Subject: Walking robot for our hire fleet

Hello,

We hire out display machines for trade fairs and want to add a full-size humanoid robot that walks on two legs, waves and shows our clients' films on its chest. We would take 200 a year. They go out every week and come back scuffed, so our own fitters must be able to change damaged outer covers without opening the drives.

It should stand 1,720 mm tall in its normal walking stance and weigh no more than 60 kg. With its arms drawn in it has to walk through an 800 mm doorway, and it must climb a 180 mm stage step. Each arm should bear 3 kg at its end. It doesn't have to grip anything.

Please run it from 48 V. We reckon on an average draw of 480 W and need three hours from a charge. After that, one person should be able to change the battery in five minutes without the computer going down. The halls are dry, at 5 to 35 °C.

Visitors stand close, so we need an emergency stop to ISO 13850 on the robot and another in the operator's hand. We always start these machines on a hoist, so there must be a point that takes the whole weight.

Two things are fixed by our stores. The screen is an 8.4-inch portrait module showing 124 x 176 mm. The depth cameras measure 124 x 29 x 26 mm and have two M4 threads 95 mm apart; the robot needs three of them.

We can pay up to 55,000 euros each at this volume. How you build it is up to you.

Regards,
Fleet purchasing

---

## What one leg has to carry

Adding up the parts gives about 71.9 kg, not 60, so I size for 71.9 x 9.81 = 705 N.

- **Standing on one leg.** The trunk and arms (31.7 kg) hang 130 mm from the hip's roll axis, and the other leg (19.9 kg) 260 mm: (31.7 x 0.13 + 19.9 x 0.26) x 9.81 = 91 N m, held continuously.
- **The stage step.** The hip stands 700 mm above the ankle in the stance, and 520 mm above the raised one. With two 370 mm links the knee bends 91° and lies 263 mm off the load line: 705 x 0.263 = 185 N m.
- **The arm.** 3 kg at 580 mm takes 17 N m, plus the arm's own weight.

Six axes a leg and four an arm cover walking, steps and waving. Waist, neck and wrists stay undriven, which helps the price.

## Where the motors go

| Choice | Option | At the brief's limits | Result |
|---|---|---|---|
| Knee | Drive at the knee | Its bought motor, gears and bearing (2.0 kg) swing at 370 mm: 0.27 kg m² more about the hip | Rejected |
| | Drive beside the hip, with a rod | Mass stays on the hip axis; rod pulls up to 17.6 kN | Chosen |
| Ankle | One small drive for each axis | 25 N m for pitch holds the load only 35 mm ahead of the ankle | Rejected |
| | Two small drives in the shin, sharing both axes | 30 N m continuous, 60 peak | Chosen |
| Reducer | Strain wave | Less backlash, but the dearer set, 4,000 times a year | Rejected |
| | Planetary | Ratios of 20 to 36 | Chosen |

The knee drive makes each hip a pair of coaxial drums. They measure 616 mm over both hips, less than the arms.

## Three drives for twenty axes

The price aim also decides this: three sizes of module, not one for each joint. Gear losses are taken as a tenth.

| Module (count) | Axes | Needed, N m | Motor x ratio x 0.9 | Rated / peak limit, N m |
|---|---|---|---|---|
| Large (4) | Hip pitch, knee | 185 on the step | 5.5 x 20 x 0.9 = 99 | 99 / 300 |
| Medium (4) | Hip roll, yaw | 91, held | 4.25 x 25 x 0.9 = 96 | 95 / 180 |
| Small (12) | Arms, ankles | 17 and the arm | 0.8 x 36 x 0.9 = 26 | 25 / 52 in the arms |

A medium module at the knee, with its 180 N m, would fall short on the step. The large motor's peak, 17 x 20 x 0.9 = 306 N m, covers its limit.

The whole leg hangs on the medium module's crossed roller bearing. A 3 g stride loads it with an estimated 12 kN, of 27.7 kN static.

## A knee worked by a rod

A 50 mm crank, a rod and a 50 mm lever form a parallelogram, so the torque passes 1:1. The crank leans 20° when the knee is straight, so its effective lever never falls below 50 x sin 20° = 17 mm over the knee's 137° of travel. There the rod pulls 300 / 0.017 = 17.6 kN.

- The rod's weakest section is beside its eye: 2 x 6 x 12 mm, about 120 MPa nominal. Notch and fatigue there have yet to be worked out.
- The crank is a fork with two cheeks. Its far end runs in a needle bearing in the thigh frame.
- The knee turns on two 20 x 37 x 12 tapered roller bearings.

## Two rods at the heel

Moving together, the rods pitch the foot; moving oppositely, they roll it. The same 20° lean centres the lever on the pitch travel of -70 to 30°, so about 30 mm of the 50 remain at the worse end, with the rods' slant counted.

## The corner that holds the leg

The roll bracket is an angle between the roll and yaw modules, and hip pitch bends it with 300 N m. It is 12 mm thick, and 16 round the corner and past the nearest screws. The net section there is 76 x 16 mm: 92 MPa nominal. I estimate 390 MPa at the hole edges, of 503 at yield, still to be tested. Fatigue isn't in that: 7075 endures only some 160 MPa in the long run, so the corner's life under walking loads must be calculated before release, and the corner thickened if it falls short.

## Materials and processes at 200 a year

| Pieces | Material | Process | What it asks of the shape |
|---|---|---|---|
| Module housings, covers, shields, caps | 6061 | Turned, milled | Seats reached from two ends |
| Output flanges, rotor shafts | 7075 | Turned, drilled | Round stock |
| Leg and arm links | 7075 | Milled | Inner corners to suit cutters |
| Pelvis plate, base plate, shoulder beam, hoist handle | 7075 | Milled plate | Threads in the edges, except the handle |
| Keel, side plates, saddles, neck post | 6061 | Milled plate | Threads in the edges |
| Electronics deck | 5052 | Laser-cut | Flat |
| Chest and back shells | PC-ABS | Thermoformed, routed | Drafted flanks |
| Hatch, guards, thigh and shin covers, shoes | PC-ABS | Injection moulded | 1° draft on pillars |
| Arm covers except the shoulder's, bezel, camera brackets | PA12 | Powder printed | No tools for left and right |
| Knee shaft, heel bar | 42CrMo4 | Turned | Threads on the axis |
| Ankle rods | Stainless 304 | Cut, threaded | Plain bar |
| Soles; hands | NR; EPDM | Die-cut; moulded | Flat; one plain hole |

Motors, reducers, bearings, packs, computer, cameras, screen and radio stop are bought.

## Power, stops and wires

The main pack holds 48 V x 40 Ah = 1,920 Wh. A 3 Ah backup takes over while it is out, and the computer then sits the robot down. Aged to 80%, the main pack still holds 1,536 Wh. Recharging the backup after a five-minute change takes 16.4 x 48 x 5 / 60 / 0.9 = 73 Wh of that, with a tenth lost, and leaves 1,463. A 30 Ah pack would be 2.4 kg lighter, but would then leave 1,079 Wh, or 2.2 hours. Two contactors in series cut the drives. The button on the pelvis and the radio stop each open both.

Supply and CAN run from driver to driver. In the arms, and to the hip yaw and knee drives, they pass through hollow shafts inside fixed nylon guides. The ankle's cable hangs in a loop under the outer drum and runs down the thigh.

## Building and mending it

Each module is built and closed before it is bolted into its link. Legs are built outward from the pelvis plate and wired, then come trunk and arms with their wiring, and last most of the covers. Covers that stand on a module use two threads of their own, so its cap stays shut.

The shoe is trapped by the pressed heel bar, the forearm sleeve by the bonded hand, and the elbow's outer cover by the forearm. Those take longer to change, as do the chest shell, whose screen is bonded in, the pelvis cover, whose buttons are soldered to their lead, the hip hoods, which go on before the trunk stands over them, and the drum guards, whose cables must be unplugged first. The inner guards also need the legs spread: each slides 78 mm to come off, and only 36 mm lie between them.

## Check against the brief

| Target | Verdict |
|---|---|
| 1,720 mm in the stance | Met: 995 + 725 mm; 1,760 with straight knees |
| 60 kg | Missed: about 71.9 kg. Before release that excess must come out of the whole robot, with its strength worked out anew, or the buyer must agree to the higher weight |
| 800 mm doorway | Met standing: 654 mm over the elbow caps, forearms held forward. Not shown in walking: 73 mm a side remain, and a slow step with the feet under the hips sways it at least 130 - 60 = 70. A narrower gait has to be worked out |
| 180 mm step | To be tested; 185 N m of 300 |
| 3 kg on each arm | To be tested: 8 N m of the rated 25 remain, enough if the 4 kg arm's centre is within 0.2 m |
| 48 V | Met: both packs |
| 480 W for three hours | Met at that draw by a new pack: (1,920 - 73) / 480 = 3.8 h with the backup recharged. Aged to 80%, it gives 1,463 / 480 = 3.0 h, with nothing over for a hall at 5 °C: the maker must state its capacity there, and the pack must grow or retire sooner if that is too little. What a robot of this weight really draws is to be tested |
| Battery in five minutes | To be tested: six screws; the backup gives 3 Ah / 16.4 A = 11 minutes, with 15 A for the drives and 1.4 A for the electronics |
| 5 to 35 °C | To be tested; two fans and open vents |
| ISO 13850 stops | Missed: a stop may not bring a new danger, and here it lets the robot sink. The button also stands on black, and needs a yellow ground. To be tested once both are put right, the first as below |
| Lifting point | Met: of 503 MPa at yield, 705 x 124 / 4 / 384 = 57 in the handle and 705 / 2 x 65 / 467 = 49 in its horns |
| Covers off, drives closed | Met, with the slow ones above |
| Screen, three cameras | Met: 124 x 176 mm, upright; three of 124 x 29 x 26 mm, on M4 threads 95 mm apart |
| 55,000 euros | Not costed, which must be done before any order; three module sizes, planetary gears, few axes and printed arm covers serve it |

Weak spots, of which the first two must be put right before release, as the model below has neither remedy; it also still has the excess weight:

- There are no brakes, so a stop lets the robot sink, perhaps onto a visitor. Either stop must first have the drives sit it down, and a safety-rated delay then open the contactors.
- The ankle's 30 N m holds the load only 30 / 705 = 43 mm from its axis, and 85 mm at the peak. A push, or a computer that fails, can topple it: near visitors a slack line from a rolling hoist must catch it by the handle, whose strength under the jerk has to be worked out, as has how far the robot leans before the line draws tight.
- With 3 kg on both arms, standing on one leg takes 91 + 6 x 0.13 x 9.81 = 99 N m at the hip roll, over its rated 95, so the controller must then keep it on one leg no longer than a step takes, which isn't in the model yet. Even unladen, 91 of 95 rests on the assumed gear loss, which has to be measured.
- With the toes far down, little ankle roll remains: the gait has to be checked for what it needs there.
- The small driver's copper is unproven at full current: its heating at 7 A rms, and 14 at the peak, is still to be calculated.

design.py (build123d, millimetres) builds the pieces and their assembly, and ends with product, the parts list, where each made piece names the folder of its shop programs. Its other words: bodies: what moves as one, the first standing still; joins: how the copies of a body hold; joints: a tree, each at 0 in the pose drawn; loops: pins that close a linkage; couples: gears, screws, belts and cables; order: each copy with the way it comes from, and how far; show: about six seconds of the product at work; yearly: how many are made in a year; spec: the ratings, loads, sizes and flows of such a product; drives: what moves each axis; tools: tool points with their payload; balances: it walks, flies, swims or balances; harnesses: wires and cables with their ends, holds and runs, cut to length; tolerances: datums, sizes and fits that matter, by piece. Part 1 of 5:

FILE: design.py
"""Full-size electric humanoid: twenty axes, driven by planetary joint modules of three sizes."""

import math
from collections import defaultdict, namedtuple
from dataclasses import dataclass
from functools import cache

from build123d import *


# ---------------------------------------------------------------- skeleton
# Limbs are drawn as the left one, hanging straight: x outward, y backward, z up.
LEFT, RIGHT = 1, -1
SIDE = {LEFT: "left", RIGHT: "right"}
OUT, IN, BACK, FRONT, UP, DOWN = (1, 0, 0), (-1, 0, 0), (0, 1, 0), (0, -1, 0), (0, 0, 1), (0, 0, -1)
HIP_X = 130
HIP_Y = 10  # yaw axis behind the shoulders
HIP_HEIGHT = 995  # roll axes above the floor; the trunk's origin lies between them
HIP_DROP = 215  # roll axis to pitch axis
THIGH = 370
SHIN = 370
ANKLE_DROP = 22  # pitch axis to roll axis
SOLE_DROP = 58
SHOULDER_X, SHOULDER_Z = 272, 360
SHOULDER_FLANGE_X = 186
ARM_SEAM = 162  # shoulder to the yaw flange
ELBOW_DROP = 98  # yaw flange to elbow
ELBOW_AHEAD, FOREARM_BACK = 25, 20  # offsets that let the elbow fold
FOREARM = 320

POSE = {
    LEFT: {"hip roll": 0, "hip yaw": 5, "hip pitch": -9, "ankle roll": 0, "shoulder pitch": -125, "shoulder roll": 33, "shoulder yaw": -40, "elbow": -31},
    RIGHT: {"hip roll": 0, "hip yaw": 0, "hip pitch": -20, "ankle roll": 0, "shoulder pitch": 10, "shoulder roll": 22, "shoulder yaw": 0, "elbow": -40},
}
for angles in POSE.values():
    knee_height = HIP_HEIGHT - HIP_DROP - THIGH * math.cos(math.radians(angles["hip pitch"]))
    shin_lean = math.degrees(math.acos((knee_height - ANKLE_DROP - SOLE_DROP) / SHIN))
    angles.update({"knee": shin_lean - angles["hip pitch"], "ankle pitch": -shin_lean})

# Range from the straight stance, rated and peak torque in N m, speed in degrees a second.
# Rated is at most the motor's torque times its ratio, less a tenth; the drivers limit the peak, and the controller keeps the limbs from meeting.
Rating = namedtuple("Rating", "low high rated peak speed")
AXES = {
    "hip roll": Rating(-45, 45, 95, 180, 890),  # standing on one leg takes 91
    "hip yaw": Rating(-60, 60, 95, 180, 890),
    "hip pitch": Rating(-120, 120, 99, 300, 890),
    "knee": Rating(0, 137, 99, 300, 890),
    "ankle pitch": Rating(-70, 30, 30, 60, 730),
    "ankle roll": Rating(-30, 30, 20, 30, 450),
    "shoulder pitch": Rating(-170, 170, 25, 52, 800),
    "shoulder roll": Rating(-15, 150, 25, 52, 800),
    "shoulder yaw": Rating(-170, 170, 25, 52, 800),
    "elbow": Rating(-150, 15, 25, 52, 800),
}

# ---------------------------------------------------------------- fits and fasteners
PLAY, WIDE_PLAY = 0.04, 0.12  # off the diameter of a pilot or spigot, and of one over 100 whose seat is milled
PRESS, BEARING_PRESS, BEARING_SLIP = 0.05, 0.015, 0.02
GLUE, RETAINER = 0.1, 0.03  # play for adhesive, and for retaining compound in a close seat
NIP = 0.2  # a seat is so much shorter than the ring that is clamped on it
LEAD_IN = 0.5
COVER_WALL = 2
DRAFT = 1  # degrees, on moulded covers
PITCH = {2: 0.4, 2.5: 0.45, 3: 0.5, 4: 0.7, 5: 0.8, 6: 1, 8: 1.25, 10: 1.5, 12: 1.75}
CLEAR = {2: 2.4, 2.5: 2.9, 3: 3.4, 4: 4.5, 5: 5.5, 6: 6.6, 8: 9}
HEAD = {2: 3.8, 2.5: 4.5, 3: 5.5, 4: 7, 5: 8.5, 6: 10, 8: 13}  # ISO 4762
KEY = {2: 1.5, 2.5: 2, 3: 2.5, 4: 3, 5: 4, 6: 5, 8: 6}
BUTTON = {3: (5.7, 1.65, 2), 4: (7.6, 2.2, 2.5), 6: (10.5, 3.3, 4), 8: (14, 4.4, 5)}  # ISO 7380: head, height, key
TAPPING_PILOT = 2.3

# ---------------------------------------------------------------- joint modules
Ring = namedtuple("Ring", "bore d width")
Bolts = namedtuple("Bolts", "circle size")
MID_WALL = 3
SHIELD_WEB, SHIELD_SPIGOT, SHIELD_RIM = 2.5, 4, 3
BEARING_LIP = 1
WAVE_T, WAVE_ROOM, WAVE_FREE = {"S": 0.3, "ML": 0.45}, 1.5, 2.1  # the rotor's preload washer: strip, fitted and free height
FLANGE_SEAT = 8  # the output flange reaches so far into the roller bearing
CARRIER_SCREW = {"S": 14, "ML": 16}  # lengths: the tips stay inside the carrier, as the small reducer's planets run past behind them
CAP_FLANGE, CAP_HEIGHT, CAP_WALL = 2, 12.5, 1.5
BOARD_T, BOARD_LEDGE, BOARD_SCREW = 1.6, 5.5, 2
ENCODER_SEAT, ENCODER_DISC, ENCODER_GAP = 2, 1.2, 1.4  # on the rotor shaft; thickness; from the board, 0.5 over the sensor
ENCODER_HUB, ENCODER_SCREW = 6, 3  # the output's disc: length of its hub, and its set screw
BUSH_FLANGE = 1
HEAT_PAD = (-35, -19.5, 66)  # under the large driver's transistors: from x to x, and its length
SUN_SEAT, DOG_W, DOG_H = 11.5, 5, 3
ROTOR_HUB, ROTOR_HOLES = 8, {"M": (8, 10), "L": (6, 24)}  # the magnets' hub: how far it reaches into the stack; count and diameter of its holes
GEAR_PIN_ROOM = 0.2  # the holes for the ring gear's pins are drilled so much oversize: the housing's bore alone centres it
FIN, FIN_GAP = 1.5, 8  # cooling grooves round the stator
HOUSING_WALL, HOUSING_RIM = 2.5, 9  # under the grooves, and behind them
KEY_PIN, KEY_REACH = 2, 1.5  # clocks the stator: diameter, and how far it stands into the bore
GUARD_GRIP = 14
GUIDE_WALL, GUIDE_COLLAR, GUIDE_MOUTH = 0.5, 2, 1.2
GROMMET_HOLES = {"S": ((0, 3.7),), "M": ((-1.3, 5.6), (3.3, 2)), "L": ((0, 5.6),)}  # y and diameter, for each bundle
PHASE_ANGLES, THERMISTOR_PIN = (180, 164, 196), 0.6
PIN_GAP, PIN_SLEEVE = 1, Ring(2.5, 3.5, 7.5)  # from a phase pin to the end shield; insulation on the heavy ones


@dataclass(frozen=True)
class Module:
    """One size of joint. Its output face is z = 0, stations are depths behind it, and its sockets lie toward +x."""

    tag: str
    d: float
    flute_d: float  # round the gear chamber, between the screws' ribs
    nose_d: float
    nose: float  # output face to mounting shoulder
    plate: float  # thickness of the link that holds it
    cover: float
    count: int  # screws on each main bolt circle
    mount: Bolts
    output: Bolts
    rear: Bolts
    pilot_d: float
    pilot: float
    dowel: float  # also the drive pins and carrier screws
    seal: Ring
    roller: Ring
    roller_at: float
    gear: Ring
    carrier: float
    sun_d: float
    tube_d: float
    ball_name: str
    ball: Ring
    stator: Ring
    end_turns: float
    hub_d: float
    board_d: float
    pin_circle: float
    phase_pin: float
    thermistor: tuple  # angles of its two pins
    encoder_d: float
    ratio: int

    gear_at = property(lambda m: m.roller_at + FLANGE_SEAT)
    roller_end = property(lambda m: m.roller_at + m.roller.width)
    housing_at = property(lambda m: m.nose + m.cover)
    wall_at = property(lambda m: m.gear_at + m.gear.width)
    motor_at = property(lambda m: m.wall_at + MID_WALL)
    stack_at = property(lambda m: m.motor_at + 1 + m.end_turns)
    shield_at = property(lambda m: m.stack_at + m.stator.width + m.end_turns + 1)
    rim_at = property(lambda m: m.shield_at + SHIELD_SPIGOT)
    board_at = property(lambda m: m.rim_at + SHIELD_RIM)
    back_at = property(lambda m: m.board_at + CAP_FLANGE)
    length = property(lambda m: m.board_at + CAP_HEIGHT)
    front_ball_at = property(lambda m: m.wall_at + BEARING_LIP)
    rear_ball_at = property(lambda m: m.shield_at + SHIELD_WEB - BEARING_LIP - WAVE_ROOM - m.ball.width)
    encoder_at = property(lambda m: m.shield_at + SHIELD_WEB + 0.5)
    encoder_bore = property(lambda m: m.tube_d + 5)
    root_d = property(lambda m: m.stator.d + 2 * HOUSING_WALL)
    guide_d = property(lambda m: m.tube_d - 3)
    ball_seat = property(lambda m: m.ball.d - BEARING_PRESS)
    gear_pin = property(lambda m: (m.gear.d - m.gear.bore) / 2 - 1)
    core = property(lambda m: "S" if m.tag == "S" else "ML")  # medium and large share board, encoders and collar


SMALL = Module(
    "S", d=80, flute_d=69, nose_d=62, nose=13, plate=8, cover=4, count=6, mount=Bolts(72, 4), output=Bolts(30, 4), rear=Bolts(74, 2.5),
    pilot_d=20, pilot=2, dowel=3, seal=Ring(42, 48, 4), roller=Ring(40, 56, 8), roller_at=6,
    gear=Ring(58, 64, 15), carrier=5.5, sun_d=14, tube_d=10, ball_name="6803", ball=Ring(17, 26, 5),
    stator=Ring(42, 68, 10), end_turns=4, hub_d=32, board_d=64, pin_circle=48, phase_pin=1.6, thermistor=(130, 230), encoder_d=29, ratio=36,
)
# The whole leg hangs on the medium module's roller bearing: 450 N m of tilt in a 3 g stride load it with 12 kN, of 27.7 static.
MEDIUM = Module(
    "M", d=124, flute_d=107, nose_d=106, nose=18, plate=12, cover=5, count=6, mount=Bolts(115, 5), output=Bolts(54, 6), rear=Bolts(114, 3),
    pilot_d=36, pilot=3, dowel=6, seal=Ring(80, 90, 5), roller=Ring(70, 100, 13), roller_at=7,
    gear=Ring(92, 100, 28), carrier=8, sun_d=20, tube_d=14, ball_name="6805", ball=Ring(25, 37, 7),
    stator=Ring(68, 104, 18), end_turns=5, hub_d=56, board_d=96, pin_circle=78, phase_pin=2.5, thermistor=(104, 256), encoder_d=34, ratio=25,
)
LARGE = Module(
    "L", d=148, flute_d=129, nose_d=124, nose=21, plate=14, cover=5, count=8, mount=Bolts(137, 6), output=Bolts(80, 6), rear=Bolts(141, 3),
    pilot_d=60, pilot=3, dowel=6, seal=Ring(104, 112, 5), roller=Ring(100, 116, 8), roller_at=7,
    gear=Ring(116, 124, 34), carrier=9, sun_d=20, tube_d=14, ball_name="6805", ball=Ring(25, 37, 7),
    stator=Ring(100, 132, 16), end_turns=5, hub_d=88, board_d=96, pin_circle=78, phase_pin=2.5, thermistor=(104, 256), encoder_d=34, ratio=20,
)
SMALL_SOCKET = (21, 7)  # upright Micro-Fit sockets on the small driver, at +y and -y
SMALL_WINDOW = (14, 28)
LARGE_WINDOW = (21, 70)  # side opening for the plugs: where it starts, and its width
WINDOW_SILL = 1.2
LARGE_SOCKETS = {"J1": (35, 0), "J2": (30, -17), "J3": (34, 25), "J4": (30.5, -29.5), "J5": (35, 14.5)}  # power in, out; CAN in, out; both out to the ankle


# ---------------------------------------------------------------- hole patterns
FLIP = Rot(X=180)


def spot(point, out, clock=None):
    """A place whose z points out (a module's output, a screw's head) and whose x points to clock."""
    return Plane(point, x_dir=clock, z_dir=out).location


def within(place, places):
    return [place * p for p in places]


def sunk(places, depth):
    return [p * Pos(Z=-depth) for p in places]


def bolt_circle(d, count, first=0, z=0):
    """Evenly spaced places; first is a fraction of their spacing."""
    return [Rot(Z=360 * (k + first) / count) * Pos(d / 2, 0, z) for k in range(count)]


def output_holes(m):
    return bolt_circle(m.output.circle, m.count, 0.5)


def drive_pins(m):
    return bolt_circle(m.output.circle, m.count // 2)


def carrier_screws(m):
    return bolt_circle(m.output.circle, m.count // 2, 0.5, -m.dowel - 0.5)


def gear_pins(m):
    """Set in retaining compound in the housing's middle wall, they back the ring gear's bonded seat against its torque."""
    return bolt_circle((m.gear.d + m.gear.bore) / 2 - 0.5, m.count, 0.5, -m.wall_at)


def mount_screws(m):
    return bolt_circle(m.mount.circle, m.count, 0.5, m.plate - m.nose)


def cover_screws(m):
    return bolt_circle(m.mount.circle, m.count // 2, 0.5, -m.nose - m.rear.size - 0.2)


def cap_screws(m):
    return [p * FLIP for p in bolt_circle(m.rear.circle, 3, 0.5, -m.back_at)]


def guard_holes(m):
    """Two more threads at a module's back, for the cover that hides its plugs."""
    return [p * FLIP for p in bolt_circle(m.rear.circle, 2, 0.5, -m.back_at)]


def board_holes(m):
    return bolt_circle(m.board_d - BOARD_LEDGE - 0.5, 3, 0.5)


def board_place(m):
    return Pos(Z=-m.board_at) * FLIP


def stator_pins(m):
    return [(Rot(Z=angle) * Pos(m.pin_circle / 2, 0), d) for angles, d in ((PHASE_ANGLES, m.phase_pin), (m.thermistor, THERMISTOR_PIN)) for angle in angles]


def output_encoder(m):
    return Pos(Z=-m.board_at - BOARD_T - ENCODER_GAP) * FLIP


def encoder_screw(m):
    """In the frame of the output's encoder disc."""
    return spot((0, m.tube_d / 2 + ENCODER_SCREW, (ENCODER_HUB + ENCODER_DISC) / 2), BACK)


def sill_anchor(m):
    """The tie anchor before a large module's supply plug."""
    return spot((m.d / 2 - 4, 0, -m.board_at - WINDOW_SILL), DOWN, IN)


def sill_screws(m):
    return [sill_anchor(m) * Pos(Y=ANCHOR_SCREW)] if m is LARGE else []


def fin_grooves(m):
    return [m.rim_at - HOUSING_RIM - FIN_GAP - k * (FIN + FIN_GAP) for k in range(2 if m is SMALL else 3)]


def key_pin(m):
    """In the floor of the last cooling groove, over the end of the stator's stack."""
    return spot((m.root_d / 2, 0, -fin_grooves(m)[0] - FIN_GAP / 2), OUT)


# A skin: rising rows of (z, x0, x1, y0, y1, fullness), its closed ends, the y of its widest line, how finely it is lofted,
# the slope at which it widens backward, and the draft of its flanks away from a parting on the widest line.
Form = namedtuple("Form", "rows shut mid step points lean draft", defaults=((), None, 14, 32, 0, 0))

# ---------------------------------------------------------------- trunk and head
TORSO = Form((
    (-15, -100, 100, -98, 112, 4), (-8, -132, 132, -104, 119, 4), (10, -156, 156, -109, 124, 4), (45, -167, 167, -112, 127, 4),
    (110, -171, 171, -112, 127, 4), (190, -171, 171, -112, 127, 4), (240, -178, 178, -112, 127, 4), (275, -193, 193, -112, 127, 4),
    (304, -199, 199, -112, 127, 4), (345, -199, 199, -109, 123, 3.6), (385, -197, 197, -99, 112, 3.3), (406, -188, 188, -90, 103, 3.1),
    (427, -151, 151, -79, 92, 2.8), (442, -108, 108, -67, 81, 2.5), (457, -76, 76, -55, 71, 2.3), (475, -66, 66, -49, 66, 2.1),
    (505, -64, 64, -48, 64, 2),
), (), 0, 18, 48, draft=0.035)
HEAD_FORM = Form((
    (477, -26, 26, -72, 30, 2.2), (486, -50, 50, -88, 54, 2.2), (504, -68, 68, -98, 71, 2.3), (540, -84, 84, -104, 86, 2.4),
    (590, -93, 93, -107, 97, 2.5), (650, -94, 94, -105, 98, 2.5), (690, -85, 85, -94, 89, 2.5), (713, -62, 62, -70, 66, 2.4),
    (723, -32, 32, -36, 34, 2.2), (725, -10, 10, -11, 11, 2),
), ("bottom", "top"), 0, 16)
NECK_HOLE = (69, 53, 70, 512)  # half width, depth in front and behind, top
APRON_Y, SKIRT_Z = -76, 104  # the shells are cut away behind and below these, where the hips swing
HEM_Z, SHELL_SEAM = -11, 0.6
SHOULDER_HOLE = 56
SCREEN_W, SCREEN_H, SCREEN_Z, SCREEN_Y = 124, 176, 178, -110
SCREEN_RIM, SCREEN_T = 4, 7
CAMERA_W, CAMERA_H, CAMERA_T, CAMERA_SCREWS = 124, 29, 26, 95
CAMERA_Y, CHEST_CAMERA_Z, HEAD_CAMERA_Z = -58, 412, 615
BELLY_W, BELLY_Z, BELLY_Y = 176, -32, -76
BELLY_SLOT = (118, 14)
WINDOW_T = 3
SPEAKER_SLOT = (124, 5, 385)
MICROPHONES = (4, 77, 392)  # diameter, x, z
BACK_VENTS = (150, 6, range(345, 400, 13))  # length, width, heights
HATCH_X, HATCH_TOP = 142, 293
PELVIS_R, PELVIS_Y, PELVIS_BACK, PELVIS_TOP = 88, 106, 214, 102
PELVIS_MOUTH = PELVIS_Y + MEDIUM.plate + 0.5
STOP_BUTTON, POWER_BUTTON = spot((0, PELVIS_BACK, 40), BACK, OUT), spot((42, PELVIS_BACK, 62), BACK, OUT)
BUTTON_BODY = 28

# frame and electrics
KEEL_T, KEEL_FRONT = 10, -72
BASE_Z, BEAM_Z, SLAB_T = 108, 300, 10
SIDE_X, SIDE_T, SIDE_FRONT, SIDE_BACK = 130, 8, -30, 85
SADDLE_X, SADDLE_W = 141, 84
BEAM_END = SHOULDER_FLANGE_X - SMALL.nose + SMALL.plate
POST_T, POST_TOP = 12, 690
DECK_T = 3
DECK_Y = SIDE_FRONT - DECK_T
HANDLE_X, HANDLE_Y, HORN_W = 62, 150, 28
POWER_W, POWER_H, POWER_GAP = 236, 88, 6
POWER_BOARD = spot((0, DECK_Y - POWER_GAP, 166), FRONT, OUT)
POWER_HOLES = [Pos(x, y) for x in (-113, 0, 113) for y in (-39, 39)]
POWER_SOCKETS = {
    "main pack": ("J1", 96, 32), "backup pack": ("J2", 77.5, 12), "computer": ("J3", -50, 35), "computer bus": ("J4", -22, 37), "stop": ("J5", 0, -24),
    "leg left": ("J6", 20, -26), "leg bus left": ("J7", 31, -28), "hip left": ("J8", 54, -26), "hip bus left": ("J9", 43, -28),
    "leg right": ("J10", -20, -26), "leg bus right": ("J11", -31, -28), "hip right": ("J12", -54, -26), "hip bus right": ("J13", -43, -28),
    "arm left": ("J14", 89, 17), "arm right": ("J15", -89, 17), "fan left": ("J16", 108, 18), "fan right": ("J17", -108, 18),
    "brake left": ("J18", 108, 4), "brake right": ("J19", -108, 4), "thermostat left": ("J20", 108, -24), "thermostat right": ("J21", -108, -24),
    "computer control": ("J22", 17, 37), "backup thermistor": ("J23", 33, 37), "radio stop": ("J24", -95, 37),
}
WIRE_PADS = {"main pack": 180, "backup pack": -90}  # the packs' wires are soldered in; the angle of each pair of holes
COMPUTER = spot((0, DECK_Y, 254), FRONT, OUT)
COMPUTER_BOX, COMPUTER_EARS = (130, 72, 40), 71
MAIN_PACK = spot((0, SIDE_BACK, 204), BACK, OUT)
MAIN_PACK_BOX, MAIN_PACK_SOCKET = (244, 172, 132), (100, 262)
BACKUP_PACK = Pos(0, 49, BEAM_Z + SLAB_T)
BACKUP_PACK_BOX, BACKUP_PACK_EARS = (140, 66, 42), 77
IMU = spot((-KEEL_T / 2, -39, 78), IN, UP)
IMU_BOX, IMU_EARS = (28, 28, 12), 19
FAN = spot((SIDE_X + SIDE_T / 2, -50, 243), OUT, UP)  # beside the electronics: the right one blows in, the left one out
FAN_SIZE, FAN_T = 60, 15
FAN_HOLES = [Pos(x, y) for x in (-25, 25) for y in (-25, 25)]
FAN_FEET = [place for place in within(FAN, FAN_HOLES) if place.position.Y > SIDE_FRONT]
FAN_VENTS = (44, 5, range(-24, 25, 8))  # length, width, heights from the fan's middle
RESISTOR = spot((SIDE_X + SIDE_T / 2, 32, 188), OUT, BACK)
RESISTOR_BOX, RESISTOR_FLANGE = (65, 26, 24), 47.5
RESISTOR_HOLES = [Pos(x, y) for x in (-17.5, 17.5) for y in (-18.5, 18.5)]
RADIO_STOP = spot((-97, DECK_Y, 254), FRONT, UP)
RADIO_STOP_BOX, RADIO_STOP_EARS = (44, 26, 14), 27
BUTTON_PLUG = spot((12, 126, 16), UP, OUT)  # inline, under the pelvis cover
EAR_T = 3
PACK_EAR, PACK_SUNK, PACK_PLAY = (90, 8), 110, 0.3  # width and thickness of the main pack's ears; its depth in the bay; play of its runners
SCREEN = spot((0, SCREEN_Y + 3, SCREEN_Z), FRONT, OUT)
CAMERAS = {"belly": spot((0, BELLY_Y, BELLY_Z), FRONT, IN), "head": spot((0, CAMERA_Y, HEAD_CAMERA_Z), FRONT, OUT), "chest": spot((0, CAMERA_Y, CHEST_CAMERA_Z), FRONT, OUT)}
PACK_PLUG = spot((MAIN_PACK_SOCKET[0], DECK_Y, MAIN_PACK_SOCKET[1]), FRONT, OUT)
PACK_PLUG_EARS = 16
TIE_MOUNT, TIE_BASE, ANCHOR_SCREW = (12.5, 3.5), 1.2, 8

# Sockets of the bought units, each in its unit's frame, and the sizes of their mouths.
MOUTHS = {
    "USB-A": (12.5, 5.1, 12), "USB-C": (8.4, 2.6, 6.5), "XT90": (21.5, 10.5, 8.5), "Micro-Fit 2": (4, 7, 6),
    **{f"JST GH {pins}": (1.25 * pins + 1.4, 4.4, 3) for pins in (2, 4, 6, 9, 11)},
}
PORTS = {
    "Motion computer": {
        "supply": ("Micro-Fit 2", spot((-65, -24, 26), IN, BACK)), "bus": ("JST GH 9", spot((-22, -29, 40), UP, OUT)), "control": ("JST GH 11", spot((17, -29, 40), UP, OUT)),
        "screen": ("JST GH 4", spot((45, -29, 40), UP, OUT)), "inertial": ("JST GH 4", spot((0, -29, 40), UP, OUT)),
        "belly": ("USB-A", spot((-65, 20, 30), IN, BACK)), "head": ("USB-A", spot((-40, 36, 26), BACK, OUT)), "chest": ("USB-A", spot((38, 36, 26), BACK, OUT)),
    },
    "Main pack": {"out": ("XT90", spot((MAIN_PACK_SOCKET[0], MAIN_PACK.position.Z - MAIN_PACK_SOCKET[1], -PACK_SUNK), DOWN, OUT))},
    "Backup pack": {"out": ("XT90", spot((53, -33, 30), FRONT, OUT)), "thermistor": ("JST GH 2", spot((58, -33, 14), FRONT, OUT))},
    "Radio stop": {"out": ("JST GH 6", spot((-22, 0, 9), IN, BACK))},
    "Inertial unit": {"out": ("JST GH 4", spot((0, -14, 6), FRONT, OUT))},
    "Depth camera": {"out": ("USB-C", spot((38, -CAMERA_H / 2, 8), FRONT, OUT))},
    "Screen": {"out": ("JST GH 4", spot((-40, 50, -SCREEN_T), DOWN, OUT))},
}
KEEL_ANCHOR = spot((KEEL_T / 2, 72, -12), OUT, (0, 1, -1))
KEEL_SCREWS = [spot((0, PELVIS_Y + MEDIUM.plate, z), BACK) for z in (-8, 34, 76)]
BASE_SCREWS = [Pos(x, y, BASE_Z + 4.5) for x, y in ((0, -48), (0, 20), (0, 88), (-48, 112), (-18, 112), (18, 112), (48, 112))]
SIDE_SCREW_Y = (-18, 28, 73)
SIDE_FOOT_SCREWS = [spot((x, y, BASE_Z + 4.5), DOWN) for x in (-SIDE_X, SIDE_X) for y in SIDE_SCREW_Y]
SIDE_TOP_SCREWS = [Pos(x, y, BEAM_Z + 5.5) for x in (-SIDE_X, SIDE_X) for y in SIDE_SCREW_Y]
SADDLE_SCREWS = [spot((x, y, BEAM_Z), DOWN) for x in (149, 166) for y in (-35, 35)]
POST_SCREWS = [spot((x, 0, BEAM_Z + 5.5), DOWN) for x in (-36, 0, 36)]
DECK_SCREWS = [spot((x, DECK_Y, z), FRONT) for x in (-SIDE_X, SIDE_X) for z in (142, 204, 280)]
DECK_FOOT_SCREWS = [spot((side * x, DECK_Y, BASE_Z + SLAB_T / 2), FRONT) for side in SIDE for x in (33, 64)]
HATCH_FEET = [spot((x, SIDE_BACK, z), BACK) for x in (-SIDE_X, SIDE_X) for z in (142, 276)]
HANDLE_SCREWS = [Pos(x, HANDLE_Y, BEAM_Z + SLAB_T + 6) for x in (-HANDLE_X, HANDLE_X)]
SHELL_POSTS = {35: (SIDE_X + SIDE_T / 2, 155), 16: (BEAM_END, BEAM_Z + SLAB_T / 2)}  # length: x and z of its foot
SHELL_POST_Y = 14
HEAD_POSTS = [spot((0, POST_T / 2, z), BACK) for z in (545, 675)]
HEAD_FEET = sunk(HEAD_POSTS, -35)
VISOR_BAR, VISOR_BAR_X, VISOR_BAR_Z = 8, 91.5, 651
VISOR_BAR_SCREWS = [spot((x, -POST_T / 2 - VISOR_BAR, VISOR_BAR_Z), FRONT) for x in (-11, 11)]
VISOR_FEET = [spot((side * VISOR_BAR_X, -(POST_T + VISOR_BAR) / 2, VISOR_BAR_Z), (side, 0, 0)) for side in SIDE]
BRACKET_SCREWS = [Pos(0, y, 4) for y in (-24, 24)]
BELLY_SCREWS = [spot((0, BELLY_Y, z), FRONT) for z in (2, 20)]

# ---------------------------------------------------------------- hip
ROLL_FACE = PELVIS_Y + MEDIUM.plate - MEDIUM.nose
ROLL_MODULE = spot((HIP_X, ROLL_FACE, 0), FRONT, IN)
ROLL_FLANGE = spot((0, ROLL_FACE - HIP_Y, 0), FRONT, UP)
YAW_FACE = -96
YAW_MODULE = spot((0, 0, YAW_FACE), DOWN, BACK)
YAW_FLANGE = spot((0, 0, YAW_FACE), DOWN, OUT)
YAW_SCREWS = [p for p in output_holes(MEDIUM) if abs(p.position.X) > 1]  # the pitch ring stands under the other two
BRACKET_T, BRACKET_HAUNCH, BRACKET_HALF, SHELF_R, YAW_T = 12, 4, 46, 70, 10
HAUNCH_Y, HAUNCH_Z, HAUNCH_RAMP = 36, -17, 9.5  # the roll bracket has its full thickness behind and below these
HOOD = (88, 76, 35, 31)  # half width, half depth, slope, height of its rim
PITCH_FACE = 6
PITCH_MODULE = spot((PITCH_FACE, 0, -HIP_DROP), OUT, BACK)
PITCH_FLANGE = spot((PITCH_FACE, 0, 0), OUT, UP)
DRUM_R = 91
GUARD_D, GUARD_LENGTH = 176, 97

# ---------------------------------------------------------------- thigh and knee
THIGH_IN, DRUM_IN, THIGH_SPLIT, THIGH_OUT, DRUM_OUT = -46, 10, 46, 52, 107
THIGH_WALL = 3
THIGH_BELT = ((0, 0, DRUM_R), (-132, -105, -60), (-52, -318, 20), (0, -THIGH, 28), (48, -305, -40), (135, -130, -80))  # side view
THIGH_STEP = -88
THIGH_COVER_END = -270
THIGH_HOLES, THIGH_HOLE = [spot((x, -72, z), FRONT) for x, z in ((-24, -188), (-35, -312))], (5, 13)  # through the front wall: diameter and depth
LID_SCREWS = [spot((THIGH_OUT, y, z), OUT) for y, z in ((-65, -130), (-65, -225), (-66.5, -312), (6, -280), (37, -160))]
THIGH_COVER_FEET = [spot((THIGH_OUT, y, z), OUT) for y, z in ((-52, -175), (18, -175), (-48, -255))]
KNEE_FACE = 60
KNEE_MODULE = spot((KNEE_FACE, 0, 0), IN, DOWN)
DRUM_LUGS = [Rot(Z=angle) * Pos(83.5, 0) for angle in range(60, 360, 60)]
DRUM_SEAT = 76
DRUM_DOWELS, DRUM_DOWEL, DRUM_DOWEL_DEPTH = bolt_circle(166, 2, 0.5), 6, 10  # through drum and lid into the frame
DRUM_DOWEL_SLIP, DRUM_DOWEL_ZONE = 6.05, 0.03  # drum and lid slide onto both dowels at once: their holes, and the true position of these and the frame's
DRUM_SCREWS = [KNEE_MODULE * lug * Pos(Z=KNEE_FACE - DRUM_SEAT) * FLIP for lug in DRUM_LUGS]
CRANK, CRANK_LEAN = 50, 20  # knee and ankle cranks and levers: length, and angle in the straight stance
KNEE_PIN = (-CRANK * math.sin(math.radians(CRANK_LEAN)), CRANK * math.cos(math.radians(CRANK_LEAN)))
KNEE_FLANGE = spot((KNEE_FACE, 0, 0), IN, (0, -KNEE_PIN[0], -KNEE_PIN[1]))
KNEE_CRANK_SCREWS = [p for k, p in enumerate(output_holes(LARGE)) if k != 4]  # the fork stands on the eighth
KNEE_ROD_X = (40, 5)  # at the crank, at the lever
KNEE_FORK, KNEE_FORK_THROAT = 37, 20
Pivot = namedtuple("Pivot", "head length")  # a shoulder screw: where its head seats, and its shoulder, which bears in both cheeks
LEVER_PIVOT, PITCH_PIVOT, ROLL_PIVOT = Pivot(28, 40), Pivot(19, 35), Pivot(30, 55)
CRANK_NEEDLES, CRANK_RACE = Ring(35, 42, 12), Ring(30, 35, 13)  # the crank's second bearing, in the thigh frame
NEEDLE_SEAT, NEEDLE_BORE = spot((KNEE_FACE - KNEE_FORK - 0.5, 0, 0), OUT), 41.97  # R6, for a drawn cup in light metal
KNEE_ROD_W, KNEE_ROD_T = 18, 20  # its middle
KNEE_ROD_NECK, KNEE_ROD_EYE, KNEE_ROD_END = 14, 38, 72  # its flat ends: width, eye, length
KNEE_BEARING, KNEE_BORE = Ring(20, 37, 12), 36.97  # P7, for a cup that turns under its load
KNEE_SHAFT, KNEE_SPIGOT = 17, 18
KNEE_CAP = Ring(8.4, 28, 3)
RodEnd = namedtuple("RodEnd", "bore width ball eye thick reach shank rod_at")  # rod_at: where the rod begins
KNEE_END = RodEnd(12, 16, 22, 26, 12, 0, 0, 0)  # a spherical bearing alone
KNEE_FORK_GAP = KNEE_END.width + 0.2  # between the cheeks of crank and lever
CRANK_END = RodEnd(8, 12, 15.9, 24, 9, 36, 12.5, 22)
HEEL_END = RodEnd(8, 19, 22, 28, 6, 36, 12.5, 22)

# ---------------------------------------------------------------- shin, ankle and foot
SHIN_IN, SHIN_OUT, SHIN_WEB = -26, 36, 20
SHIN_POCKET, SHIN_FLOOR = ((-39, -219, 9), (-20, -300, 9), (12, -300, 9), (21, -219, 9)), 5  # on both sides, and what is left between them
ANKLE_MOTOR_Y, UPPER_MOTOR_Z, LOWER_MOTOR_Z = -12, -74, -162
MOTOR_RING_R, EYE_R = 46, 13
UPPER_MODULE = spot((-15, ANKLE_MOTOR_Y, UPPER_MOTOR_Z), IN, FRONT)
LOWER_MODULE = spot((36, ANKLE_MOTOR_Y, LOWER_MOTOR_Z), OUT, UP)
ANKLE_ROD_X = (50, 40)  # at the crank, at the heel
HEEL_PIN = (KNEE_PIN[1], -KNEE_PIN[0])
CRANK_T, CRANK_BOSS = 5.5, 2.5  # the boss lets the rod end's shank lean past the arm as the foot rolls
HEEL_BAR_D = 14
BUSH = Ring(10, 12, 9)
ANKLE_CAP = (100, 55.5, 83)  # diameter, inner and outer x
SHIN_FORM = Form((
    (-338, -33, 33, -24, 30, 3.5), (-290, -35, 35, -36, 40, 3.5), (-220, -45, 43, -54, 50, 4), (-175, -53, 49, -65, 55, 5),
    (-130, -55, 50, -67, 55, 5), (-60, -55, 51, -67, 55, 5), (-25, -53, 51, -65, 55, 5), (0, -50, 49, -60, 52, 5), (25, -44, 45, -52, 48, 5),
    (44, -36, 40, -42, 42, 5),
), step=20, lean=0.03)
SHIN_COVER_FEET = [spot((0, ANKLE_MOTOR_Y - MOTOR_RING_R, z), FRONT) for z in (-98, -140)]
SHIN_CABLE_HOLE = (-47, -118)
BUMPER = (26, 156, 8)
SHOE_FORM = Form((
    (-50, -58, 58, -158, 77, 3.2), (-38, -56, 56, -153, 76, 3.1), (-28, -54, 54, -140, 75, 3), (-19, -50, 50, -108, 73, 2.8), (-10, -42, 42, -62, 70, 2.6),
), ("top",), step=8)
SOLE_T, SOLE_HOLE, FOOT_T = 8, 9, 5
SOLE_HALF = ((50, -159, 42), (60, -70, 200), (59, 10, 200), (52, 78, 42))
SHOE_SCREWS = [spot((x, y, SOLE_T - SOLE_DROP + 3), DOWN) for x in (-44, 44) for y in (-80, 34)]

# ---------------------------------------------------------------- arm
SHOULDER_MODULE = spot((SHOULDER_FLANGE_X, 0, SHOULDER_Z), OUT, FRONT)
SHOULDER_FLANGE = spot((SHOULDER_FLANGE_X - SHOULDER_X, 0, 0), OUT, BACK)
ARM_ROLL_FACE = 42
ARM_ROLL_MODULE = spot((0, ARM_ROLL_FACE, 0), BACK, UP)
ARM_YAW_MODULE = spot((0, 0, -ARM_SEAM), DOWN, FRONT)
ARM_YAW_FLANGE = spot((0, 0, 0), DOWN, OUT)
ELBOW_FACE = 39
ELBOW_MODULE = spot((ELBOW_FACE, -ELBOW_AHEAD, -ELBOW_DROP), OUT, UP)
ELBOW_FLANGE = spot((ELBOW_FACE, 0, 0), OUT, UP)
ARM_T, ARM_RIB, ARM_RING_R, ARM_R = 8, 6, 40.5, 44
ARM_CHANNEL_HALF, ARM_ROOT_X, ARM_ROOT_R, ARM_ROOT_BLEND = 17, 18, 13, 10.5  # where the upper arm's channel meets the yaw ring
RIM_THREAD = (3, 6)  # size and depth, for the covers' screws in those rings
YOKE_NECK, YOKE_FLOOR, YOKE_CHEEK, YOKE_FRONT = 50, 10, -63, -55
YOKE_PLATE = (92, 64, -10)  # the dark oval: length, height, centre x
UPPER_ARM_FORM = Form((
    (-160, -44, 44, -44, 63, 2.2), (-120, -44, 44, -44, 64, 2.2), (-70, -44, 45, -44, 66, 2.3), (-20, -44, 50, -44, 67, 2.7),
    (10, -42, 48, -40, 66, 2.8), (27, -32, 36, -32, 61, 2.8), (34, -16, 18, -22, 51, 2.5),
), ("top",), 0)
UPPER_ARM_FRONT_FEET = [Rot(Z=angle) * spot((0, -ARM_RING_R, -153), FRONT) for angle in (0, -60, 60)]
UPPER_ARM_BACK_FEET = [spot((0, ARM_ROLL_FACE + ARM_T, z), BACK) for z in (-100, -135)]
UPPER_ARM_TIES = [spot((x, 0, -78), FRONT) for x in (-33, 33)]
ELBOW_FORM = Form((
    (-100, -47, 40, -44, 12, 4), (-70, -49, 40, -44, 30, 4), (-40, -48, 41, -44, 48, 3.4), (-20, -45, 43, -44, 58, 2.7), (-1, -44, 44, -44, 63, 2.2),
), mid=0, step=10)
ELBOW_BARREL = (-55, 37)
ELBOW_SPLIT = -35
ELBOW_RIM_FEET, ELBOW_SEAM_FEET = (
    [Pos(x, -ELBOW_AHEAD, -ELBOW_DROP) * Rot(X=angle) * spot((0, -ARM_RING_R, 0), FRONT, OUT) for angle in (-45, -12, 21)]
    for x in (ELBOW_FACE - SMALL.nose + ARM_T / 2, ELBOW_SPLIT + 4.5)
)
ELBOW_COVER_FEET = [spot((ELBOW_FACE - SMALL.nose + ARM_T, 0, z), OUT) for z in (-18, -42)]
CHEEK_IN, CHEEK_OUT = 42, 49
FOREARM_FORM = Form((
    (-290, -15, 15, 5, 35, 2), (-220, -19, 19, 2, 38, 2), (-140, -24, 24, -1, 42, 2.2), (-95, -28, 28, -2, 44, 2.5),
    (-75, -34, 34, -2, 45, 2.8), (-55, -45, 45, -2, 45, 3.4), (-28, -50, 50, -2, 45, 4),
))
FOREARM_FOOT, FOREARM_SOCKET = -48, 38
FOREARM_TUBE = Ring(16, 20, 280)
FOREARM_FEET = [spot((0, FOREARM_BACK - 15, -78), FRONT)]
BALL_D = 66


# ---------------------------------------------------------------- features
HANGING = (Align.CENTER, Align.CENTER, Align.MAX)


def lathe(*corners):
    """Half section of a turned piece from (diameter, z) or (diameter, z, chamfer)."""
    points, result = [Vector(c[0] / 2, 0, c[1]) for c in corners], []
    for before, here, after, corner in zip(points[-1:] + points, points, points[1:] + points, corners):
        result += [here + (other - here).normalized() * corner[2] for other in (before, after)] if corner[2:] else [here]
    return Face(Wire.make_polygon(result))


def outline(plane, *corners):
    """A polygon on a plane from (u, v) or (u, v, corner radius)."""
    points, arcs, edges = [Vector(*c[:2]) for c in corners], [], []
    for before, here, after, corner in zip(points[-1:] + points, points, points[1:] + points, corners):
        a, b = (before - here).normalized(), (after - here).normalized()
        half, r = math.acos(a.dot(b)) / 2, sum(corner[2:])
        arcs.append((here + a * (r / math.tan(half)), here + (a + b).normalized() * (r / math.sin(half) - r), here + b * (r / math.tan(half))))
    for arc, following, corner in zip(arcs, arcs[1:] + arcs, corners):
        if corner[2:]:
            edges.append(Edge.make_three_point_arc(*arc))
        if (following[0] - arc[2]).length > 1e-6:
            edges.append(Edge.make_line(arc[2], following[0]))
    face = Face(Wire(edges))
    return plane * (face if face.normal_at().Z > 0 else -face)


def wrapped(plane, *circles):
    """The outline of a belt laid anticlockwise round (u, v, radius); a negative radius presses it inward."""
    spans, edges = [], []
    for a, b in zip(circles, circles[1:] + circles):
        heading = math.atan2(b[1] - a[1], b[0] - a[0]) + math.asin((a[2] - b[2]) / math.dist(a[:2], b[:2]))
        spans.append([Vector(u + r * math.sin(heading), v - r * math.cos(heading)) for u, v, r in (a, b)])
    for (start, end), (onward, _) in zip(spans, spans[1:] + spans):
        edges.append(Edge.make_line(start, end))
        if (onward - end).length > 1e-6:
            edges.append(Edge.make_tangent_arc(end, end - start, onward))
    return plane * Face(Wire(edges))


def oblong(plane, u0, u1, v0, v1, radius=0):
    return outline(plane, *[(u, v, radius) if radius else (u, v) for u, v in ((u0, v0), (u1, v0), (u1, v1), (u0, v1))])


def disc(plane, d, u=0, v=0):
    return plane * Pos(u, v) * Face(Wire.make_circle(d / 2))


def symmetric(*corners):
    """The corners of one half, and their mirror images."""
    return [*corners, *[(-c[0], *c[1:]) for c in reversed(corners) if c[0]]]


def at_x(x):
    """Side view (y, z); extrudes outward."""
    return Plane.YZ.offset(x)


def at_y(y):
    """Front view (x, z); extrudes forward."""
    return Plane.XZ.offset(-y)


def at_z(z):
    """Plan view (x, y); extrudes upward."""
    return Plane.XY.offset(z)


def cut(face, amount, both=False):
    extrude(face, amount, both=both, mode=Mode.SUBTRACT)


def post(places, d, length):
    """Round bosses that run from each place along its -z."""
    with Locations(*places):
        Cylinder(d / 2, length, align=HANGING)


def drill(places, d, depth):
    with Locations(*places):
        Cylinder(d / 2, depth, align=HANGING, mode=Mode.SUBTRACT)


def tap(places, size, depth):
    """Blind threads, with the tap drill running on below them."""
    drill(places, size, depth)
    drill(places, size - PITCH[size], depth + 2 * PITCH[size])


def counterbore(seats, size, grip, above):
    """Clearance holes under the screws' seats, and room for their heads above."""
    drill(seats, CLEAR[size], grip)
    drill(sunk(seats, -above), HEAD[size] + 0.8, above)


def bore(place, d, depth):
    """A seat with a lead-in chamfer."""
    section = lathe((0, 0), (d + 2 * LEAD_IN, 0), (d, -LEAD_IN), (d, -depth), (0, -depth))
    revolve(place * section, Axis(place), mode=Mode.SUBTRACT)


def module_seat(m, place, lead_in=True, haunch=0):
    """What the link that holds a module needs: the nose's bore and its bolt circle."""
    shoulder = place * Pos(Z=-m.nose) * FLIP
    if lead_in:
        bore(shoulder, m.nose_d, m.plate + haunch)
    else:
        drill([shoulder], m.nose_d, m.plate + haunch)
    drill(within(place, sunk(mount_screws(m), -haunch)), CLEAR[m.mount.size], m.plate + haunch)


def output_seat(m, place, grip, above=0, screws=None, through=False):
    """What the link that a module turns needs: pilot recess, dowel hole and bolt circle."""
    seats = within(place, sunk(screws or output_holes(m), -grip))
    bore(place * FLIP, m.pilot_d, grip + above if through else m.pilot + 0.5)
    drill([place * drive_pins(m)[0] * FLIP], m.dowel, grip + above)
    drill(seats, CLEAR[m.output.size], grip)
    if above:
        drill(sunk(seats, -above), HEAD[m.output.size] + 0.8, above)


# ---------------------------------------------------------------- sculpted skins
def eased(rows, step):
    """Rows at even steps, on curves that pass through the given ones and never overshoot them."""
    spans = [math.hypot(b[0] - a[0], max(abs(v - u) for u, v in zip(a[1:5], b[1:5]))) for a, b in zip(rows, rows[1:])]
    rates = [[(v - u) / h for u, v in zip(a, b)] for a, b, h in zip(rows, rows[1:], spans)]
    slopes = [rates[0], *([2 * p * q / (p + q) if p * q > 0 else 0 for p, q in zip(a, b)] for a, b in zip(rates, rates[1:])), rates[-1]]
    result, count = [], round(sum(spans) / step)
    for i in range(count + 1):
        s, k = i * sum(spans) / count, 0
        while k < len(spans) - 1 and s > spans[k]:
            s, k = s - spans[k], k + 1
        t, h = s / spans[k], spans[k]
        ends = zip(rows[k], rows[k + 1], slopes[k], slopes[k + 1])
        result.append([(1 - t) ** 2 * ((1 + 2 * t) * a + t * h * p) + t * t * ((3 - 2 * t) * b + (t - 1) * h * q) for a, b, p, q in ends])
    return result


def girth(row, form):
    """Points round one section: fullness 2 is an ellipse, 6 nearly square."""
    z, x0, x1, y0, y1, fullness = row
    mid = (y0 + y1) / 2 if form.mid is None else form.mid
    for k in range(form.points):
        c, s = math.cos(math.tau * (k / form.points + 0.125)), math.sin(math.tau * (k / form.points + 0.125))
        r = (abs(c) ** fullness + abs(s) ** fullness) ** (-1 / fullness)
        y = (y1 - mid if s > 0 else mid - y0) * r * s
        yield Vector((x0 + x1) / 2 + ((x1 - x0) / 2 + form.lean * y - form.draft * (abs(y) - SHELL_POST_Y - 3)) * r * c, mid + y, z)


@cache
def skin(form, wall=0):
    """The smooth solid through a form's rows or, with a wall, the room inside it."""
    net = [list(girth(row, form)) for row in eased(form.rows, form.step)]
    if wall:
        inner = []
        for below, ring, above in zip(net[:1] + net, net, net[1:] + net[-1:]):
            normals = [(after - before).cross(b - a).normalized() for before, after, a, b in zip(ring[-1:] + ring, ring[1:] + ring, below, above)]
            inner.append([p - n * wall for p, n in zip(ring, normals)])
        bottom = form.rows[0][0] + (wall if "bottom" in form.shut else -0.3)
        top = form.rows[-1][0] - (wall if "top" in form.shut else -0.3)
        net = [[Vector(p.X, p.Y, bottom) for p in inner[0]], *inner[1:-1], [Vector(p.X, p.Y, top) for p in inner[-1]]]
    return Solid.make_loft([Wire([Edge.make_spline(ring, periodic=True, parameters=list(range(len(ring) + 1)))]) for ring in net])


@cache
def hollow(form):
    with BuildPart() as part:
        add(skin(form))
        add(skin(form, COVER_WALL), mode=Mode.SUBTRACT)
    return part.part


def cones(feet, d, reach):
    """Drafted pins that widen from each foot along its z."""
    return [Solid.make_cone(d / 2, d / 2 + reach * math.tan(math.radians(DRAFT)), reach, Plane(foot)) for foot in feet]

def cup(plane, circles, depth, radius, wall=0):
    """A drafted body on a belt's outline, with a rounded rim; with a wall, the room inside it."""
    with BuildPart() as body:
        extrude(wrapped(plane, *[(u, v, r - wall) for u, v, r in circles]), depth - wall, taper=DRAFT)
        fillet(body.faces().sort_by(Axis(plane.location))[-1].edges(), radius - wall)
    return body.part


def bosses(form, feet, d, reach):
    """Pillars from each foot out into the wall of a skin."""
    for cone in cones(feet, d, reach):
        add(cone & skin(form, COVER_WALL / 2))


def screw_wells(feet, reach, size=3, grip=COVER_WALL):
    """For the sunk screws that hold a cover's bosses to the metal under them."""
    drill(sunk(feet, -grip), CLEAR[size], grip + 0.5)
    add(cones(sunk(feet, -grip), HEAD[size] + 0.8, reach), mode=Mode.SUBTRACT)


def guard_posts(m, place, reach):
    """Pillars by which a cover stands on the back of a module, with their screw wells."""
    feet, step = within(place, guard_holes(m)), CAP_HEIGHT - CAP_FLANGE + 1.5
    add(cones(feet, m.rear.size + 3, GUARD_GRIP) + cones(sunk(feet, -step), HEAD[m.rear.size] + 4, reach - step))
    screw_wells(feet, reach, m.rear.size, GUARD_GRIP)


def guard_screws(m, place):
    return sunk(within(place, guard_holes(m)), -GUARD_GRIP)


def coved(pocket, radius):
    """A pocket's outline with the corners that a cutter of this radius leaves."""
    face = pocket.faces().sort_by(SortBy.AREA)[-1]
    rounded = Face(face.outer_wire().offset_2d(-radius).offset_2d(radius))
    return rounded if rounded.normal_at().dot(face.normal_at()) > 0 else -rounded


def mirrored(piece):
    """The right-hand twin of a left-hand piece."""
    with BuildPart() as part:
        mirror(piece, about=Plane.YZ)
    return part.part


# ---------------------------------------------------------------- joint module: made pieces
def flutes(m, plane, root_d, *bolts):
    """The gaps round a module between ribs that hold its screws. bolts: (places, size)."""
    ribs = [Rot(Z=math.degrees(math.atan2(p.position.Y, p.position.X))) * oblong(plane, 0, m.d, -size, size) for places, size in bolts for p in places]
    return [coved(gap, 6.5) for gap in (disc(plane, m.d + 50) - disc(plane, root_d) - ribs).faces()]


def front_flutes(m):
    return flutes(m, at_z(-m.housing_at), m.flute_d, (mount_screws(m), m.mount.size), (cover_screws(m), m.rear.size))


def rear_flutes(m):
    return flutes(m, at_z(-m.rim_at), m.root_d + 0.2, (cap_screws(m) + guard_holes(m) + sill_screws(m), m.rear.size + 1))


def housing_body(m):
    """Gear chamber in front, stator seat behind, and the front rotor bearing in the wall between them."""
    boss_d, boss_end, winding_d = m.ball.d + 5, m.front_ball_at + m.ball.width, m.stator.d - 2
    with BuildPart() as part:
        revolve(lathe(
            (m.gear.d + RETAINER, -m.housing_at, LEAD_IN), (m.d, -m.housing_at, LEAD_IN), (m.d, -m.rim_at, LEAD_IN),
            (m.stator.d + PLAY, -m.rim_at, LEAD_IN), (m.stator.d + PLAY, -m.stack_at), (winding_d, -m.stack_at), (winding_d, -m.motor_at),
            (boss_d, -m.motor_at), (boss_d, -boss_end), (m.ball_seat, -boss_end, LEAD_IN), (m.ball_seat, -m.front_ball_at),
            (m.ball.d - 3, -m.front_ball_at), (m.ball.d - 3, -m.wall_at), (m.gear.d + RETAINER, -m.wall_at),
        ))
        for start in fin_grooves(m):
            revolve(lathe((m.root_d, -start), (m.d, -start), (m.d, -start - FIN_GAP), (m.root_d, -start - FIN_GAP)), mode=Mode.SUBTRACT)
    return part.part


def make_housing(m):
    with BuildPart() as part:
        add(housing_body(m))
        cut(front_flutes(m), m.housing_at - fin_grooves(m)[-1])
        cut(rear_flutes(m), HOUSING_RIM)
        drill([key_pin(m)], KEY_PIN, HOUSING_WALL + 1)
        drill(gear_pins(m), m.gear_pin + GEAR_PIN_ROOM, MID_WALL - 0.8)
        tap(sunk(mount_screws(m), m.plate + m.cover), m.mount.size, 2.5 * m.mount.size)
        tap(sunk(cover_screws(m), m.cover - m.rear.size - 0.2), m.rear.size, 6)
        tap(sunk(cap_screws(m) + guard_holes(m), CAP_FLANGE + SHIELD_RIM) + sunk(sill_screws(m), WINDOW_SILL + SHIELD_RIM), m.rear.size, 7)
    return part.part


def make_front_cover(m):
    """The module's nose: holds the lip seal and the roller bearing's outer ring, and centres on the ring gear."""
    seat, step, spigot = m.roller.d + RETAINER, -m.nose - 2, m.nose_d - (PLAY if m is SMALL else WIDE_PLAY)
    mouth = [(m.gear.d + PLAY, -m.housing_at, 0.3), (m.gear.d + PLAY, step), (seat, step, LEAD_IN)] if m.gear.d > seat else [(seat, -m.housing_at, LEAD_IN)]
    with BuildPart() as part:
        revolve(lathe(
            (m.seal.d, -1, LEAD_IN), (spigot, -1, LEAD_IN), (spigot, -m.nose), (m.d, -m.nose, LEAD_IN), (m.d, -m.housing_at, LEAD_IN),
            *mouth, (seat, -m.roller_at), (m.seal.d, -m.roller_at),
        ))
        drill(sunk(mount_screws(m), m.plate), CLEAR[m.mount.size], m.cover)
        counterbore(cover_screws(m), m.rear.size, m.cover, m.rear.size + 0.2)
    return part.part


def make_output_flange(m):
    """The carrier's screws clamp the roller bearing's inner ring against its shoulder. The carrier's pins drive it, and the link's dowel shares one of their holes."""
    end, hollow_d, socket = NIP - m.gear_at, m.output.circle - 2 * m.output.size - 2, m.tube_d + GLUE
    recess = [] if m is SMALL else [(hollow_d, end), (hollow_d, -3)]
    with BuildPart() as part:
        revolve(lathe(
            (m.tube_d - 2, m.pilot, LEAD_IN), (m.pilot_d - PLAY, m.pilot, LEAD_IN), (m.pilot_d - PLAY, 0), (m.seal.bore, 0, LEAD_IN),
            (m.seal.bore, -m.roller_at), (m.roller.bore, -m.roller_at), (m.roller.bore, end, LEAD_IN), *recess,
            (socket, -3 if recess else end, LEAD_IN), (socket, m.pilot - 1), (m.tube_d - 2, m.pilot - 1),
        ))
        drill(output_holes(m), m.output.size, m.gear_at)
        drill(drive_pins(m), m.dowel, m.gear_at)
        counterbore(carrier_screws(m), m.dowel, m.gear_at, m.dowel + 0.5)
    return part.part


def make_rotor_shaft(m):
    """Hollow, with the sun's slotted socket in front, the magnet ring's hub in the middle and the encoder's seat behind."""
    collar, front, hub_end, end = m.ball.bore + 2.5, m.front_ball_at + m.ball.width, m.stack_at + ROTOR_HUB, m.encoder_at + ENCODER_SEAT
    with BuildPart() as part:
        revolve(lathe(
            (m.sun_d + RETAINER, -m.wall_at, 0.3), (m.ball.bore, -m.wall_at, LEAD_IN), (m.ball.bore, -front), (collar, -front),
            (collar, -front - 0.5), (m.hub_d + 3, -front - 0.5), (m.hub_d + 3, -m.stack_at - 0.5), (m.hub_d - PLAY, -m.stack_at - 0.5),
            (m.hub_d - PLAY, -hub_end, LEAD_IN), (collar, -hub_end), (collar, -m.rear_ball_at), (m.ball.bore, -m.rear_ball_at),
            (m.ball.bore, -m.encoder_at, 0.3), (m.encoder_bore - PLAY, -m.encoder_at), (m.encoder_bore - PLAY, -end, 0.3),
            (m.tube_d + 1, -end), (m.tube_d + 1, -m.wall_at - SUN_SEAT), (m.sun_d + RETAINER, -m.wall_at - SUN_SEAT),
        ))
        cut(oblong(at_z(-m.wall_at), -m.ball.bore, m.ball.bore, -DOG_W / 2, DOG_W / 2), -DOG_H)
        if m is not SMALL:
            count, d = ROTOR_HOLES[m.tag]
            drill(bolt_circle((m.hub_d + collar) / 2, count, 0.5, -front - 0.5), d, hub_end - front)
    return part.part


def make_end_shield(m):
    """Carries the driver board on its ledge. The rear rotor bearing slides in its bore, and a wave washer on the lip preloads both bearings."""
    boss_d, floor, seat, well = m.ball.d + 5, m.shield_at + SHIELD_WEB, m.ball.d + BEARING_SLIP, m.board_d - 2 * BOARD_LEDGE
    spigot = m.stator.d if m is SMALL else m.stator.d - PLAY  # over 100 it is H8/f7 in the housing's bore
    with BuildPart() as part:
        revolve(lathe(
            (seat, -m.rear_ball_at, LEAD_IN), (boss_d, -m.rear_ball_at, LEAD_IN), (boss_d, -m.shield_at), (spigot, -m.shield_at, LEAD_IN),
            (spigot, -m.rim_at), (m.d, -m.rim_at, LEAD_IN), (m.d, -m.board_at, LEAD_IN), (well, -m.board_at), (well, -floor),
            (m.ball.d - 4, -floor), (m.ball.d - 4, BEARING_LIP - floor), (seat, BEARING_LIP - floor),
        ))
        if m is LARGE:
            cut(disc(at_z(-m.shield_at), m.stator.d - 4) - disc(at_z(-m.shield_at), m.board_d), -SHIELD_SPIGOT)
        drill(sunk(cap_screws(m) + guard_holes(m), CAP_FLANGE) + sunk(sill_screws(m), WINDOW_SILL), CLEAR[m.rear.size], SHIELD_RIM)
        drill(within(board_place(m), board_holes(m)), BOARD_SCREW, SHIELD_RIM + SHIELD_SPIGOT)
        drill([board_place(m) * place for place, _ in stator_pins(m)], m.phase_pin + 2 * PIN_GAP, SHIELD_RIM + SHIELD_SPIGOT)
    return part.part


def make_driver_cap(m):
    inside, roof = m.board_d + 1, m.length - CAP_WALL
    with BuildPart() as part:
        revolve(lathe(
            (inside, -m.board_at, LEAD_IN), (m.d, -m.board_at, 0.3), (m.d, -m.back_at, LEAD_IN), (inside + 2 * CAP_WALL, -m.back_at),
            (inside + 2 * CAP_WALL, -m.length, 1), (m.tube_d + 2, -m.length), (m.tube_d + 2, -roof, 0.3), (inside, -roof),
        ))
        drill(cap_screws(m) + guard_holes(m) + sill_screws(m), CLEAR[m.rear.size], CAP_FLANGE)
        if m is SMALL:
            (x, _), (long, wide) = SMALL_SOCKET, SMALL_WINDOW
            cut(oblong(at_z(-m.length), x - long / 2, x + long / 2, -wide / 2, wide / 2, 3.5), CAP_WALL)
        else:
            start, wide = LARGE_WINDOW
            cut(oblong(at_z(-m.length), start, m.d, -wide / 2, wide / 2, 6), CAP_HEIGHT - WINDOW_SILL)
    return part.part
